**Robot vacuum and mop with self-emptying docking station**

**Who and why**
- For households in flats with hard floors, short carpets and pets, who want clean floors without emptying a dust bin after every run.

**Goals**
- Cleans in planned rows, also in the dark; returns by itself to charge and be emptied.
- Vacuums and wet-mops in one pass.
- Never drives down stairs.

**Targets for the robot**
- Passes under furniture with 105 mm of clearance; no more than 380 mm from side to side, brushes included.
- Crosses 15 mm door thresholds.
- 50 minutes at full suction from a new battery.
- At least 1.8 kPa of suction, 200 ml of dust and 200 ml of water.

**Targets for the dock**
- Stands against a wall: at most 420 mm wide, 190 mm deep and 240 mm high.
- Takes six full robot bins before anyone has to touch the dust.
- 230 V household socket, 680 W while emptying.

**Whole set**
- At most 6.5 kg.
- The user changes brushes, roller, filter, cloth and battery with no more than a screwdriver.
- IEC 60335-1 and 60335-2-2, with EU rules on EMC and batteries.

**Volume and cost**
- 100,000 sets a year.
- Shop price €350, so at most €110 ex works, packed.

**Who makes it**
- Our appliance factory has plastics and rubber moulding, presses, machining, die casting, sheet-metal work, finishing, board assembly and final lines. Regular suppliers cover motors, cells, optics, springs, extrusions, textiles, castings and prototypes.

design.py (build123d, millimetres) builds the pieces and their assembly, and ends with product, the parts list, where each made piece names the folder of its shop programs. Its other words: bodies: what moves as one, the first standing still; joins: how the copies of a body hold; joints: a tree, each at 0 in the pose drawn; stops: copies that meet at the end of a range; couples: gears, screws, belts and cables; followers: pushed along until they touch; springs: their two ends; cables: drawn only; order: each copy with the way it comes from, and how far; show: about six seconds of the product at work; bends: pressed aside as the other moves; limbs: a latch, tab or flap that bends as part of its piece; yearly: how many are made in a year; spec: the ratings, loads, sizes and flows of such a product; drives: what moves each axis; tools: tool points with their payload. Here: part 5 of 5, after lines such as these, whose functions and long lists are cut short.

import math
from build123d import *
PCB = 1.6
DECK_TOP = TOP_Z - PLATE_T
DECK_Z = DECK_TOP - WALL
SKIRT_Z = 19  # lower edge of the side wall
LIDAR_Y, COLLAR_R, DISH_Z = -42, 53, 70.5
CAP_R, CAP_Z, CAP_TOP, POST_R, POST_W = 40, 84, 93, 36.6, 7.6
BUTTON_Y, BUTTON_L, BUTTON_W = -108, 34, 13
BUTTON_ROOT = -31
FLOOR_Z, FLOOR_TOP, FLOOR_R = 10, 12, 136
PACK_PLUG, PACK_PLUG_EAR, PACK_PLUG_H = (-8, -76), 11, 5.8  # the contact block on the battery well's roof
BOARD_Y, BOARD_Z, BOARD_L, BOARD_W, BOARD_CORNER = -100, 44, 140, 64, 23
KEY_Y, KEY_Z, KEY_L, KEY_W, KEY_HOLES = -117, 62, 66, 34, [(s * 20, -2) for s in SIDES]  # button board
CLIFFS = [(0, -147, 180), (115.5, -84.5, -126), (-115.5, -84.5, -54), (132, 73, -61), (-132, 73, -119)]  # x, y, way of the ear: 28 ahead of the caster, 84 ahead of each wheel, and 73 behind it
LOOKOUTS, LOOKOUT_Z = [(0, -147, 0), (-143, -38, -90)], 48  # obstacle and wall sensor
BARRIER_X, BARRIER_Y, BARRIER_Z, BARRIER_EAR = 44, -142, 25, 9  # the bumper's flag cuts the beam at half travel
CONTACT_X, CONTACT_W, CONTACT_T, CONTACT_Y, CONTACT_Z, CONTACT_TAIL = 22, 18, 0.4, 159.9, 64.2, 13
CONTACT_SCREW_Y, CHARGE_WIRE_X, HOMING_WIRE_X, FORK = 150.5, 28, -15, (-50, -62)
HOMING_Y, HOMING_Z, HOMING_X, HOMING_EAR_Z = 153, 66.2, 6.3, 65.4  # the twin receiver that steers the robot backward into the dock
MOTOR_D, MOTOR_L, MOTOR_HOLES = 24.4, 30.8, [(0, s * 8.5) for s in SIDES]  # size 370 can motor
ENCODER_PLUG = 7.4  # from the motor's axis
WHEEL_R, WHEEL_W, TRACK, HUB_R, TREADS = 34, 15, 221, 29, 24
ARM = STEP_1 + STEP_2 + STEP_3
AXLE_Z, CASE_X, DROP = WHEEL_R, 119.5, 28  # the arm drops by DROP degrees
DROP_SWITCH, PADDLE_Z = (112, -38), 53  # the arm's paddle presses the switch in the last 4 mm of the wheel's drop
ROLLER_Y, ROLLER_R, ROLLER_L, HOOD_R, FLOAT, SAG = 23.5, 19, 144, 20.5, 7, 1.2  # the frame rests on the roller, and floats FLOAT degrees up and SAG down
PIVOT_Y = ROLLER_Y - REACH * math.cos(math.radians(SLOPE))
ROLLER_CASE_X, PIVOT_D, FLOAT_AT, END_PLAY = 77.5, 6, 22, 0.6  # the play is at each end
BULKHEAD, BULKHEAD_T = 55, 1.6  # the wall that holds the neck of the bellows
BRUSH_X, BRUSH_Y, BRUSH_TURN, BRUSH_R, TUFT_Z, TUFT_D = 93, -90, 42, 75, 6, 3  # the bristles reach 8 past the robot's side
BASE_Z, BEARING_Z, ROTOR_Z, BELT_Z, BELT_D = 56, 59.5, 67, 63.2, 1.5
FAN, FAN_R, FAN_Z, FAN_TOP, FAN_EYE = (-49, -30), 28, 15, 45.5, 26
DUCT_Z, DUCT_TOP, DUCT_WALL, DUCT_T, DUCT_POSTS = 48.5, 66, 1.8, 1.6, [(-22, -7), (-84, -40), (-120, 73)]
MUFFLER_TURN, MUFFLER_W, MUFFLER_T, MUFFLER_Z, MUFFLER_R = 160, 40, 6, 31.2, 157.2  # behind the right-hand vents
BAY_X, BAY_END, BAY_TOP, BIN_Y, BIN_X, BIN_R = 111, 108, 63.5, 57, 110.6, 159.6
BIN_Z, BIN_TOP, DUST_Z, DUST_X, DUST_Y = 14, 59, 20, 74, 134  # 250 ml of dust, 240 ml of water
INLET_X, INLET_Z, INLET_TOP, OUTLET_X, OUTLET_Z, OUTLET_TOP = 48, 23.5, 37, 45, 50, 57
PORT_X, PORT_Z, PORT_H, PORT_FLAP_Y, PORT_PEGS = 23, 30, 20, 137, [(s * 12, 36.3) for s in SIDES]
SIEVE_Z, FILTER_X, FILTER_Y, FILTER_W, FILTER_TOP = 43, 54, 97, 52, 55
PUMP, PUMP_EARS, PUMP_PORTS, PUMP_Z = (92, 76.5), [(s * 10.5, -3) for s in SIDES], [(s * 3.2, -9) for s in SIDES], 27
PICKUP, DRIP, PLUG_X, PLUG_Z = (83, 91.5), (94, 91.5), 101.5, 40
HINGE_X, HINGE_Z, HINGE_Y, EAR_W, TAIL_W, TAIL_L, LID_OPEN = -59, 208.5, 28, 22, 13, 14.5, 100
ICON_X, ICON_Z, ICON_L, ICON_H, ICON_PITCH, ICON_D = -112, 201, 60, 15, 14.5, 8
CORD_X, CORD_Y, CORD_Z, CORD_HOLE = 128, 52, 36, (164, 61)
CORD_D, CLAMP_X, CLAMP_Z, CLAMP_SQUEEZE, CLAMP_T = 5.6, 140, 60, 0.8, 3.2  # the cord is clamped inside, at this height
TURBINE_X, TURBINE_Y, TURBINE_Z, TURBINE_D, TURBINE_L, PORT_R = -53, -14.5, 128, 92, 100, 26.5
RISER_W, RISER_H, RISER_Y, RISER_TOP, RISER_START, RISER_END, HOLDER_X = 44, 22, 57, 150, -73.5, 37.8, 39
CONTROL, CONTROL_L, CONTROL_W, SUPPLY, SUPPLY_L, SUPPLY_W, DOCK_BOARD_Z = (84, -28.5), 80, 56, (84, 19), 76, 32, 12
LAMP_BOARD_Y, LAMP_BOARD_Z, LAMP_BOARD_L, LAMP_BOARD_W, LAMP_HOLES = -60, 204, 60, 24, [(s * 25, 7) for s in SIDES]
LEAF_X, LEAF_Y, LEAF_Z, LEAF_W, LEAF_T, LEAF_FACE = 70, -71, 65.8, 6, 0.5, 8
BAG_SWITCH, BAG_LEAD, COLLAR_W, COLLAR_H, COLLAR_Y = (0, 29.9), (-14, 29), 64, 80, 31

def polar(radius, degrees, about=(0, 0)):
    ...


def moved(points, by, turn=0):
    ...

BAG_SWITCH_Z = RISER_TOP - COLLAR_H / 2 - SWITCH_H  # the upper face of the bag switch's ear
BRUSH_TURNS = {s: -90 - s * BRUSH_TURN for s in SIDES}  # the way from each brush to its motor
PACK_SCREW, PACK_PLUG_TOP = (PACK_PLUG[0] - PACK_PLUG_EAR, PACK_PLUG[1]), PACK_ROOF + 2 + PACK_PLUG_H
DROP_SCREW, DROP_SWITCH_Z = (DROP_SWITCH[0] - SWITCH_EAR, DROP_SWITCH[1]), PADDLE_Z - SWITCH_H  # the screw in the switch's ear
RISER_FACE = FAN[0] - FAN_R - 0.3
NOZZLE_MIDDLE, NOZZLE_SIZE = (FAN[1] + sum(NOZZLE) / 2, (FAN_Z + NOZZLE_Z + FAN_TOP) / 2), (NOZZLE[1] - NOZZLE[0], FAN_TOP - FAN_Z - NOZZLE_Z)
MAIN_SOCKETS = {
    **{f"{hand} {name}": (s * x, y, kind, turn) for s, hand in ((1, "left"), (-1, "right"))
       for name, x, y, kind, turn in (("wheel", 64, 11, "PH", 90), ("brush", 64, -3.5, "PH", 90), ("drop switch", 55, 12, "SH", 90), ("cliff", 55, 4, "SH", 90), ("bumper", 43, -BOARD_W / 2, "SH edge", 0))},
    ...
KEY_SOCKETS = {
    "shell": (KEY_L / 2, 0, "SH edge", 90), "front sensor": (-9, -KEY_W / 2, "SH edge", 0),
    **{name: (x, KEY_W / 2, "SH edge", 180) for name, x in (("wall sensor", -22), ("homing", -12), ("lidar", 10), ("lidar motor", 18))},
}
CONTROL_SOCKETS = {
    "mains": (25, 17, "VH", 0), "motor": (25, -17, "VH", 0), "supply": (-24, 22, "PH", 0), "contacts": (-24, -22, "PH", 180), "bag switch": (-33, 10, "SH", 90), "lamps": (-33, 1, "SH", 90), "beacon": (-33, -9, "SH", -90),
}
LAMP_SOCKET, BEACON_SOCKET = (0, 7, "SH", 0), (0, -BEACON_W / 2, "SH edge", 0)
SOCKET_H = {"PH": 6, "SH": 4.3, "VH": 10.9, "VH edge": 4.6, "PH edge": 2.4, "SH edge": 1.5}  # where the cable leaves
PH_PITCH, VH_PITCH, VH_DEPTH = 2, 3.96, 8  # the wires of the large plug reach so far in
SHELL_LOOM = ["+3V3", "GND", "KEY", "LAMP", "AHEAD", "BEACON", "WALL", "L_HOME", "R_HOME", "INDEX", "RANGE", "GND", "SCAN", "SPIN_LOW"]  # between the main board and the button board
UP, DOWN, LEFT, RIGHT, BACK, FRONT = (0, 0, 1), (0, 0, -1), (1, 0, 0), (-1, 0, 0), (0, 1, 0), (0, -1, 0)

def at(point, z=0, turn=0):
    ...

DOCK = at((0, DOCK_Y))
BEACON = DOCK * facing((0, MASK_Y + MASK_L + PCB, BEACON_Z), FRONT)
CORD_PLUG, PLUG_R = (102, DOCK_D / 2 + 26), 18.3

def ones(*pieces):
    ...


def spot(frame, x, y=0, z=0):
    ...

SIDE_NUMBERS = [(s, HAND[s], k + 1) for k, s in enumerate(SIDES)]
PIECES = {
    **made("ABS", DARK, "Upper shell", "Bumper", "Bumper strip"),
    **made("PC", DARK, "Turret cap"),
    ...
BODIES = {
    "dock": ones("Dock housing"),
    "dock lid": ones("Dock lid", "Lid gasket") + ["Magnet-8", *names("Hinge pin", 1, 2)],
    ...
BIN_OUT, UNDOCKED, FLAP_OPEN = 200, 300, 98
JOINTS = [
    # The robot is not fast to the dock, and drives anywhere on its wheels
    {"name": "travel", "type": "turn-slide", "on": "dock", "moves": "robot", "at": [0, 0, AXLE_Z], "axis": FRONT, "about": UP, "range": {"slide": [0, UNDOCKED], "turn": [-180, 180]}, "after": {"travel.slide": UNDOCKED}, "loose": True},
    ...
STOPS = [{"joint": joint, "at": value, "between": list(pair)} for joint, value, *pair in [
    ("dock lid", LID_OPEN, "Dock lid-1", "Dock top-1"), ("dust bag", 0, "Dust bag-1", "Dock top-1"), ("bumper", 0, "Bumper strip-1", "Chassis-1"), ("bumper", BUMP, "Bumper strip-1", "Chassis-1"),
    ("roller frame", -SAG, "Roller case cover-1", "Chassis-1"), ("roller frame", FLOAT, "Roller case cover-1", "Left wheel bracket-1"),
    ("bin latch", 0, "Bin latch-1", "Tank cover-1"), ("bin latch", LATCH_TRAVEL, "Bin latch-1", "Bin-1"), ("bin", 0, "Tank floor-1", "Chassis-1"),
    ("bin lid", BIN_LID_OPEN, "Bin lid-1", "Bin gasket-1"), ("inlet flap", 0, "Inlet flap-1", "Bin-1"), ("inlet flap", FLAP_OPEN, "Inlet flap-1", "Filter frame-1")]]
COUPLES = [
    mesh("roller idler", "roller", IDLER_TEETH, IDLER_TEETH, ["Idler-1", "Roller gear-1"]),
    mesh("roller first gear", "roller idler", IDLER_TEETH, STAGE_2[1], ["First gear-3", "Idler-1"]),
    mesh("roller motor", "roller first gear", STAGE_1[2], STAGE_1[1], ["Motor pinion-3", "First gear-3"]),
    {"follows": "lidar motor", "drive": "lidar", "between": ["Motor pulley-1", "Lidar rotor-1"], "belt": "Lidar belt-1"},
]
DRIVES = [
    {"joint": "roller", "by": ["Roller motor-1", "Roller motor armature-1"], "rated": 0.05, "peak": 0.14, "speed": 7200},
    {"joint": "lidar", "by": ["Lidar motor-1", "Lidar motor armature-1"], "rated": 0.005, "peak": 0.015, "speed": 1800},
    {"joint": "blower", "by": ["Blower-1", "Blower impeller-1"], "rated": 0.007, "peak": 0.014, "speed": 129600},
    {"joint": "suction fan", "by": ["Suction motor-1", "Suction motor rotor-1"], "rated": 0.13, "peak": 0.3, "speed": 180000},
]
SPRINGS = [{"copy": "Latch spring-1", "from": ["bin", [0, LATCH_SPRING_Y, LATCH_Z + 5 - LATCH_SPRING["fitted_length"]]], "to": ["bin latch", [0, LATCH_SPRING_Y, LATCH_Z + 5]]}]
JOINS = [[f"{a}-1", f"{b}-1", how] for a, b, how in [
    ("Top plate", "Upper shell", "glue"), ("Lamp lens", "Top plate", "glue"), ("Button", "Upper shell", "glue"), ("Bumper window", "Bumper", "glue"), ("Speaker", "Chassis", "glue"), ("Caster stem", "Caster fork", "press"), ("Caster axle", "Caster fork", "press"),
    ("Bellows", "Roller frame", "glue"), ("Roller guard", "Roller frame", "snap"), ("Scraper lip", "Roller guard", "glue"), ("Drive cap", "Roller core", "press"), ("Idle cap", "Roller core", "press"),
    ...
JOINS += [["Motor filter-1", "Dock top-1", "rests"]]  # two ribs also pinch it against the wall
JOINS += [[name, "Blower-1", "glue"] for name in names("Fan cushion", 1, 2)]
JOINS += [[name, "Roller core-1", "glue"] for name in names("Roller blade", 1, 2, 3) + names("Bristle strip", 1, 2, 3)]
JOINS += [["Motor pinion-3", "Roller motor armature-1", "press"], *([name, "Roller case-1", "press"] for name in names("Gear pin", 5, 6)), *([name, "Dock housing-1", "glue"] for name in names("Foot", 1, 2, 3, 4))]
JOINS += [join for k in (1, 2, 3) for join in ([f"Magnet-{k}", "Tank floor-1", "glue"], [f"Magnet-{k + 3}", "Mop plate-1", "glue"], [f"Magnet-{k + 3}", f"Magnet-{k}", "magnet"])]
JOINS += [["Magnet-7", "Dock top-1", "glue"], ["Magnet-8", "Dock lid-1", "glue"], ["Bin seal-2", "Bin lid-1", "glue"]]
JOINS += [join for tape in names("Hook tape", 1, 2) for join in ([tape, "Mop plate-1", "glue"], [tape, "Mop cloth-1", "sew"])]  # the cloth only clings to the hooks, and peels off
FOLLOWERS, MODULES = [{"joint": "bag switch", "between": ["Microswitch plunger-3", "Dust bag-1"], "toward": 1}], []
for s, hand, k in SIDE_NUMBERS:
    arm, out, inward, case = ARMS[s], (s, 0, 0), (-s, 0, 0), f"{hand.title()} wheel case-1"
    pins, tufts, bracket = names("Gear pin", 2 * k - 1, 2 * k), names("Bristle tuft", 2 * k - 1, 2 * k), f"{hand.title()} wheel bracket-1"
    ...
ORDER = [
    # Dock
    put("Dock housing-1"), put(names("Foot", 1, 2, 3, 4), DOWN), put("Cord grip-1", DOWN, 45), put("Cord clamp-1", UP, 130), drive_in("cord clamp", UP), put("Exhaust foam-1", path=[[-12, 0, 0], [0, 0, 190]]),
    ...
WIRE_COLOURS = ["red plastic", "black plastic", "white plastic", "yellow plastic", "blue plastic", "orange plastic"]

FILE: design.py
def lead(cores, d, *way, row=LEFT, pitch=None, finish=None):
    """Wires side by side, in straight runs with bends between them. A body's name in the way carries the points after it; row is how they lie at the end, from the red one on."""
    points, pitch = [], pitch or d
    for item in way:
        if isinstance(item, str):
            body = item
        else:
            points.append((body, Vector(item)))
    runs = [(b - a).normalized() for (_, a), (_, b) in zip(points, points[1:])]
    rows = [Vector(row)]
    for after, before in zip(runs[::-1], runs[-2::-1]):
        rows.insert(0, rows[0] - (after + before) * rows[0].dot(before) / (1 + after.dot(before)))
    middle = [(*points[0], runs[0], rows[0])]
    for k, (body, corner) in enumerate(points[1:-1]):
        radius = 3.3 * d + pitch * (cores - 1) / 2 * rows[k].cross(runs[k].cross(runs[k + 1]).normalized()).length
        reach = radius * math.tan(math.radians(runs[k].get_angle(runs[k + 1])) / 2)
        middle += [(body, corner - runs[k] * reach, runs[k], rows[k]), (body, corner + runs[k + 1] * reach, runs[k + 1], rows[k + 1])]
    middle.append((*points[-1], runs[-1], rows[-1]))
    return [{"d": d, "finish": finish or WIRE_COLOURS[n % len(WIRE_COLOURS)], "through": [[body, list(point + side * pitch * (n - (cores - 1) / 2)), list(run)] for body, point, run, side in middle]} for n in range(cores)]


def mouth(frame, socket):
    """A frame in a socket's mouth: x runs along the pins from pin 1 on, z points out."""
    x, y, kind, turn = socket
    return frame * at((x, y), PCB + SOCKET_H[kind], turn) * Rot(90 * ("edge" in kind), 0, 0) * Pos(0, 0, -VH_DEPTH * (kind == "VH edge"))


def plugged(socket, straight, cores, d, *way, **more):
    """A lead that ends in a socket, after so long a straight run, with its red wire on pin 1."""
    return lead(cores, d, *way, spot(socket, 0, 0, straight), spot(socket, 0), row=socket.x_axis.direction, **more)


def on_pin(socket, number, ways=2):
    """The place of one wire in a PH socket."""
    return socket * Pos((number - (ways + 1) / 2) * PH_PITCH, 0, 0)


def in_dock(*points):
    return [tuple(spot(DOCK, *point)) for point in points]


def rising(point, foot, top):
    return (*point, foot), (*point, top)


def hairpin(socket, x, high, low):
    """Slack: the way runs past the socket as far as x, and comes back lower down."""
    return rising((x, socket.position.Y), high, low)


def down_into(socket, cores, d, *way, **more):
    """A lead that runs level from its last point until it is over an upright socket."""
    return plugged(socket, way[-1][2] - socket.position.Z, cores, d, *way, **more)


# Robot rails: 14.4 V 3.2 Ah from the pack, 3 A in use and 7.4 A at peak, by a 10 A pin block, 1.3 mm2 wires and a 10 A plug to an 8 A fuse and the power switch of the main board.
#   The button turns that switch on, the controller holds it, and switched off the robot takes 20 microamperes. 5 V 1.5 A from a step-down converter, fed by the pack or the dock; 3.3 V 0.3 A from a regulator, of which the sensors take 0.16 A.
#   Wheel motors, 1.2 A peak: an H-bridge each, which limits the current; their Hall encoders, 3.3 V: timer inputs; a six-core lead to each.
#   Roller motor, 2 A peak: an H-bridge, which limits the current. Side-brush motors, 0.4 A peak: low-side MOSFETs. The controller reads these three currents, and stops at a jam. A two-core lead to each.
#   The right-hand side brush's lead is crossed at its motor, so that both brushes sweep inward.
#   Blower, 1.6 A: its own driver, by supply, PWM and tacho. Water pump, 5 V: a low-side MOSFET; its lead crosses to the tank by spring pins. Speaker: its amplifier.
#   Cliff sensors, 3.3 V: analogue inputs. Bumper barriers and wheel-drop switches: digital inputs, which stop all motors, as the button does. There are no brakes.
#   Ranger (serial port, across the rotary coupler) and lidar motor (low-side MOSFET), on a switched 5 V, and wall sensor, front sensor and homing receiver, 3.3 V, are plugged to the button board
#   while the shell lies on the bench. Only the loom and the charging lead then join shell and chassis: both plug in behind the open nose, and have the slack for the shell to stand 70 mm higher.
#   Charging contacts, 24 V 0.9 A: the main board's charger, 1 A up to 16.8 V, which needs no controller. The +x contact and leaf are plus: red wire, pin 1 on both boards.
#   Leads that would do harm if swapped have plugs of their own: the charging lead a three-way PH, the pump a four-way SH, and the lidar a five-way SH.
# Dock rails, class II, with no touchable metal on mains: 230 V 3 A by the cord, fused on the supply and on the control board; 24 V 1.2 A from the supply; 5 V 0.1 A from the control board's converter.
#   Suction motor: a 16 A relay, whose coil is fed through the bag switch. Contact leaves: 24 V. Lamps and beacon: 5 V outputs. All leads have the slack for the bottom cover to lie 60 mm lower.
MAIN, KEYS, CONTROLS = ({name: mouth(frame, socket) for name, socket in sockets.items()}
                        for frame, sockets in ((at((0, BOARD_Y), BOARD_Z), MAIN_SOCKETS), (at((0, KEY_Y), KEY_Z), KEY_SOCKETS), (DOCK * at(CONTROL, DOCK_BOARD_Z), CONTROL_SOCKETS)))
LAMP_MOUTH, BEACON_MOUTH = mouth(DOCK * at((ICON_X, LAMP_BOARD_Y), LAMP_BOARD_Z) * Rot(0, 180, 0), LAMP_SOCKET), mouth(BEACON, BEACON_SOCKET)
MOTOR_TAIL, ENCODER_TAIL, EDGE_Z, UNDER_DECK = ROLLER_CASE_X - MOTOR_L, CASE_X - MOTOR_L - 5, BOARD_Z + PCB + SOCKET_H["SH edge"], DECK_Z - 2
MAINS_IN, LOW_OUT, SUPPLY_TOP = (SUPPLY[0] + SUPPLY_L / 2 - 4, SUPPLY[1]), (SUPPLY[0] - SUPPLY_L / 2 + 4, SUPPLY[1]), DOCK_BOARD_Z + 10
PUMP_OUT, PUMP_IN = moved(PUMP_PORTS, PUMP)
CABLES = [
    # Chassis and bin
    *plugged(MAIN["battery"], 22, 3, 2, "robot", *((PACK_PLUG[0], y, PACK_PLUG_TOP - 3.6) for y in (PACK_PLUG[1] + 3.5, MAIN["battery"].position.Y + 22)), pitch=VH_PITCH),
    *plugged(MAIN["roller"], 14, 2, 1.3, "roller frame", (MOTOR_TAIL, PIVOT_Y, AXLE_Z + 7), (MAIN["roller"].position.X, PIVOT_Y, AXLE_Z + 7), "robot"),
    *down_into(MAIN["blower"], 4, 1.1, "robot", *rising((-62, -52), FAN_TOP, 58)),
    *plugged(MAIN["speaker"], 20, 2, 0.9, "robot", (MAIN["speaker"].position.X, -48, FLOOR_TOP + 2.8)),
    *plugged(MAIN["front cliff"], 8, 3, 0.7, "robot", *rising((-4, CLIFFS[0][1]), SKIRT_Z + 9, 40), (-24, -142, 40)),
    *down_into(MAIN["pump"], 2, 0.9, "robot", *rising((PLUG_X, BIN_Y - 4.5), PLUG_Z + 3, 64), (84, 30, 64), (68, -62, 62)),
    *lead(2, 0.9, "bin", (PLUG_X, BIN_Y + 3.15, PLUG_Z), (PLUG_X, 68, PLUG_Z), *rising((96, PUMP[1] + 4), PLUG_Z, PUMP_Z + 8)),
    *lead(1, 3.6, "bin", *rising(PICKUP, DUST_Z + 5, 52), *rising(PUMP_IN, 52, PUMP_Z + 12), finish="white silicone"),
    *lead(1, 3.6, "bin", *rising(PUMP_OUT, PUMP_Z + 12, 52), *rising(DRIP, 52, DUST_Z + 5), finish="white silicone"),
    # Shell
    *down_into(MAIN["shell"], len(SHELL_LOOM), 0.7, "robot", spot(KEYS["shell"], 0), *hairpin(MAIN["shell"], 68, KEYS["shell"].position.Z, 56)),
    *lead(4, 0.7, "lidar", *rising((5, LIDAR_Y), ROTOR_Z + 3, ROTOR_Z + 6.4)),
    *plugged(KEYS["lidar"], 9, 4, 0.7, "robot", *rising((5, LIDAR_Y), BASE_Z, 53), (10, -88, 53)),
    *plugged(KEYS["lidar motor"], 9, 2, 0.9, "robot", *rising((43, -52), BASE_Z - 12.3, 38), (26, -56, 38), (26, -60, 53.5), (18, -72, 53.5), (18, -88, 53.5)),
    *plugged(KEYS["front sensor"], 6, 4, 0.6, "robot", *rising((-5, LOOKOUTS[0][1]), LOOKOUT_Z + 9, KEYS["front sensor"].position.Z)),
    *plugged(KEYS["wall sensor"], 6, 3, 0.7, "robot", *rising(LOOKOUTS[1][:2], LOOKOUT_Z + 9, UNDER_DECK), (-96, -86, UNDER_DECK)),
    *plugged(KEYS["homing"], 12, 4, 0.7, "robot", *((x, y, UNDER_DECK) for x, y in ((-HOMING_X - 3.2, HOMING_Y - 0.5), (HOMING_WIRE_X, HOMING_Y - 0.5), (HOMING_WIRE_X, 66), (FORK[0], 10), (FORK[0], FORK[1] - 22)))),
    *lead(1, CORD_D, "dock", *in_dock(*((CORD_PLUG[0] + x, CORD_PLUG[1], z) for x, z in ((0, PLUG_R), (10, PLUG_R), (34, 6))), (CORD_HOLE[0], CORD_PLUG[1], 6), *rising(CORD_HOLE, 6, CLAMP_Z),
                                      (74, CORD_HOLE[1], CLAMP_Z), (74, MAINS_IN[1], CLAMP_Z), *rising(MAINS_IN, CLAMP_Z, SUPPLY_TOP)), finish="black plastic"),
    *down_into(CONTROLS["mains"], 2, 2, "dock", *in_dock(*rising((MAINS_IN[0], MAINS_IN[1] - 4.5), SUPPLY_TOP, 38))),
    *down_into(CONTROLS["supply"], 2, 1.4, "dock", *in_dock(*rising(LOW_OUT, SUPPLY_TOP, 32))),
    *down_into(CONTROLS["motor"], 2, 2.2, "dock", *in_dock((TURBINE_X - 81, TURBINE_Y, TURBINE_Z - 27), *rising((-172, TURBINE_Y), TURBINE_Z - 27, 71), (134, TURBINE_Y, 71), (134, CONTROL[1] + CONTROL_SOCKETS["motor"][1], 71))),
    *down_into(CONTROLS["lamps"], 5, 0.7, "dock", spot(LAMP_MOUTH, 0), spot(LAMP_MOUTH, 0, 0, 14), *in_dock(*rising((ICON_X, -64), 170, 58), (ICON_X, CONTROL[1] + CONTROL_SOCKETS["lamps"][1], 58)), *hairpin(CONTROLS["lamps"], 95, 58, 48)),
    *down_into(CONTROLS["beacon"], 4, 0.7, "dock", spot(BEACON_MOUTH, 0), spot(BEACON_MOUTH, 0, 0, 4), (0, CONTROLS["beacon"].position.Y, 46.2), *hairpin(CONTROLS["beacon"], 95, 46.2, 38)),
    *down_into(CONTROLS["bag switch"], 2, 0.8, "dock", *in_dock((BAG_SWITCH[0] - 6.4, BAG_LEAD[1], BAG_SWITCH_Z + 3), *rising(BAG_LEAD, BAG_SWITCH_Z + 3, 52)), (BAG_LEAD[0], CONTROLS["bag switch"].position.Y, 52), *hairpin(CONTROLS["bag switch"], 95, 52, 42)),
]
for s, hand, k in SIDE_NUMBERS:
    flip = lambda *points: [(s * x, y, z) for x, y, z in points]
    rear = MAIN[f"{hand} rear cliff"]
    fork_x, contact_pin, leaf_pin = FORK[0] + s * 2.1, on_pin(MAIN["charge"], 2 * k - 1, ways=3), on_pin(CONTROLS["contacts"], k)
    CABLES += [
        *down_into(MAIN[f"{hand} wheel"], 6, 0.9, f"{hand} arm", *flip((ENCODER_TAIL, ENCODER_PLUG - ARM, AXLE_Z), (75, ENCODER_PLUG - ARM, AXLE_Z)), "robot", *flip((75, -58, 58))),
        *down_into(MAIN[f"{hand} brush"], 2, 1, "robot", *rising(polar(12, BRUSH_TURNS[s], (s * BRUSH_X, BRUSH_Y)), SKIRT_Z + 38, 62)),
        *down_into(MAIN[f"{hand} drop switch"], 2, 0.8, "robot", *flip((DROP_SWITCH[0] - 6.4, DROP_SWITCH[1], DROP_SWITCH_Z + 5), (93, DROP_SWITCH[1], DROP_SWITCH_Z + 5), (90, -54, 64), (84, -72, 64))),
        *down_into(MAIN[f"{hand} cliff"], 3, 0.7, "robot", *flip(*rising(CLIFFS[1][:2], SKIRT_Z + 9, 65))),
        *plugged(rear, 9, 3, 0.7, "robot", *flip(*rising(polar(-4, CLIFFS[3][2], CLIFFS[3][:2]), SKIRT_Z + 9, UNDER_DECK), (88, 40, UNDER_DECK), (88, rear.position.Y, UNDER_DECK), (BOARD_L / 2 + 9, rear.position.Y, UNDER_DECK))),
        *plugged(MAIN[f"{hand} bumper"], 8.5, 3, 0.7, "robot", *flip((BARRIER_X + 5, BARRIER_Y + 1.5, BARRIER_Z + 3), *rising((55, BARRIER_Y + 1.5), BARRIER_Z + 3, EDGE_Z))),
        *down_into(contact_pin, 1, 1.4, "robot", *flip((CHARGE_WIRE_X, CONTACT_Y - 9, CONTACT_Z + 1.1), (CHARGE_WIRE_X, 136, UNDER_DECK), (CHARGE_WIRE_X, 66, UNDER_DECK)), (fork_x, 10, UNDER_DECK), (fork_x, FORK[1] - 6, UNDER_DECK),
                   (fork_x, -86, 57.5), (fork_x, s - 137, 57.5), (contact_pin.position.X, s - 137, 57.5), finish=WIRE_COLOURS[k - 1]),
        *down_into(leaf_pin, 1, 1.4, "dock", *in_dock(*flip((LEAF_X + 3, LEAF_Y + LEAF_T, LEAF_Z), (LEAF_X + 3, -4, LEAF_Z)), (leaf_pin.position.X, -4, LEAF_Z)), finish=WIRE_COLOURS[k - 1]),
    ]

ROLL = math.degrees(1 / WHEEL_R)  # degrees of a wheel for each mm of floor


def sweeping(step, ahead, turn):
    """The robot's axes after so many steps of work, with the robot so far out of the dock and turned so far."""
    aside = math.radians(turn) * TRACK / 2
    return {"travel.slide": ahead, "travel.turn": turn, "left wheel": (ahead - aside) * ROLL, "right wheel": (ahead + aside) * ROLL,
            "lidar": 540 * step, "roller": 720 * step, "left brush": 720 * step, "right brush": 720 * step, "blower": 1440 * step}

product = {
    "name": "Lidar robot vacuum and mop with self-emptying dock",
    "yearly": 100000,
    "pieces": PIECES,
    "bodies": BODIES,
    "joins": JOINS,
    "joints": JOINTS,
    "stops": STOPS,
    "couples": COUPLES,
    "followers": FOLLOWERS,
    "limbs": [{"name": "button", "of": "Button-1", "box": [[BUTTON_ROOT, BUTTON_Y - BUTTON_W, KEY_Z], [BUTTON_L, BUTTON_Y + BUTTON_W, CAP_Z]], "at": [BUTTON_ROOT, BUTTON_Y, DECK_TOP - 0.5], "axis": BACK, "range": [0, 1.2]}],
    "springs": SPRINGS,
    "bends": [*(["Bellows-1", other] for other in ones("Chassis", "Fan duct", "Bin", "Bin gasket")), ["Mouth seal-1", "Bin-1"], *([f"Contact leaf-{k}", f"Charging contact-{k}"] for k in (1, 2))],
    "drives": DRIVES,
    "tools": [{"on": "Bin-1", "at": [0, FILTER_Y + 9, PORT_Z], "payload_kg": 0.35}],  # dust and water
    "cables": CABLES,
    "order": ORDER,
    "show": [
        {"move": {**sweeping(1, UNDOCKED, 0), "inlet flap": 60}, "seconds": 1.5},
        {"move": sweeping(2, UNDOCKED, 90), "seconds": 1},
        {"move": sweeping(3, UNDOCKED, 0), "seconds": 1},
        {"move": {**sweeping(4, 0, 0), "inlet flap": 0}, "seconds": 1.5},
        {"move": {"suction fan": 2880}, "light": True, "seconds": 0.7},
        {"move": {"dock lid": LID_OPEN}, "seconds": 0.8},
    ],
    "spec": {
        "grams": 5600,
        "volts": 230,
        "watts": 680,
        "flows": [
            {"of": "air", "bar": 0.02, "in": [0, ROLLER_Y + HOOD_R + 1, PORT_Z], "out": [0, FILTER_Y, PORT_Z], "open": {"inlet flap": 60}, "bore": 10},
            {"of": "air", "bar": 0.02, "in": [0, BULKHEAD - 4, OUTLET_Z + 3], "out": [*FAN, DUCT_Z], "bore": 12},
            {"of": "air", "bar": 0.005, "in": [RISER_FACE - 1, *NOZZLE_MIDDLE], "out": [*polar(MUFFLER_R - MUFFLER_T - 4, MUFFLER_TURN - 3), DUCT_Z], "bore": 8},
            {"of": "air", "bar": 0.2, "in": in_dock((0, RISER_START, PORT_Z))[0], "out": in_dock((0, 0, RISER_TOP))[0], "bore": 18},
        ],
    },
}
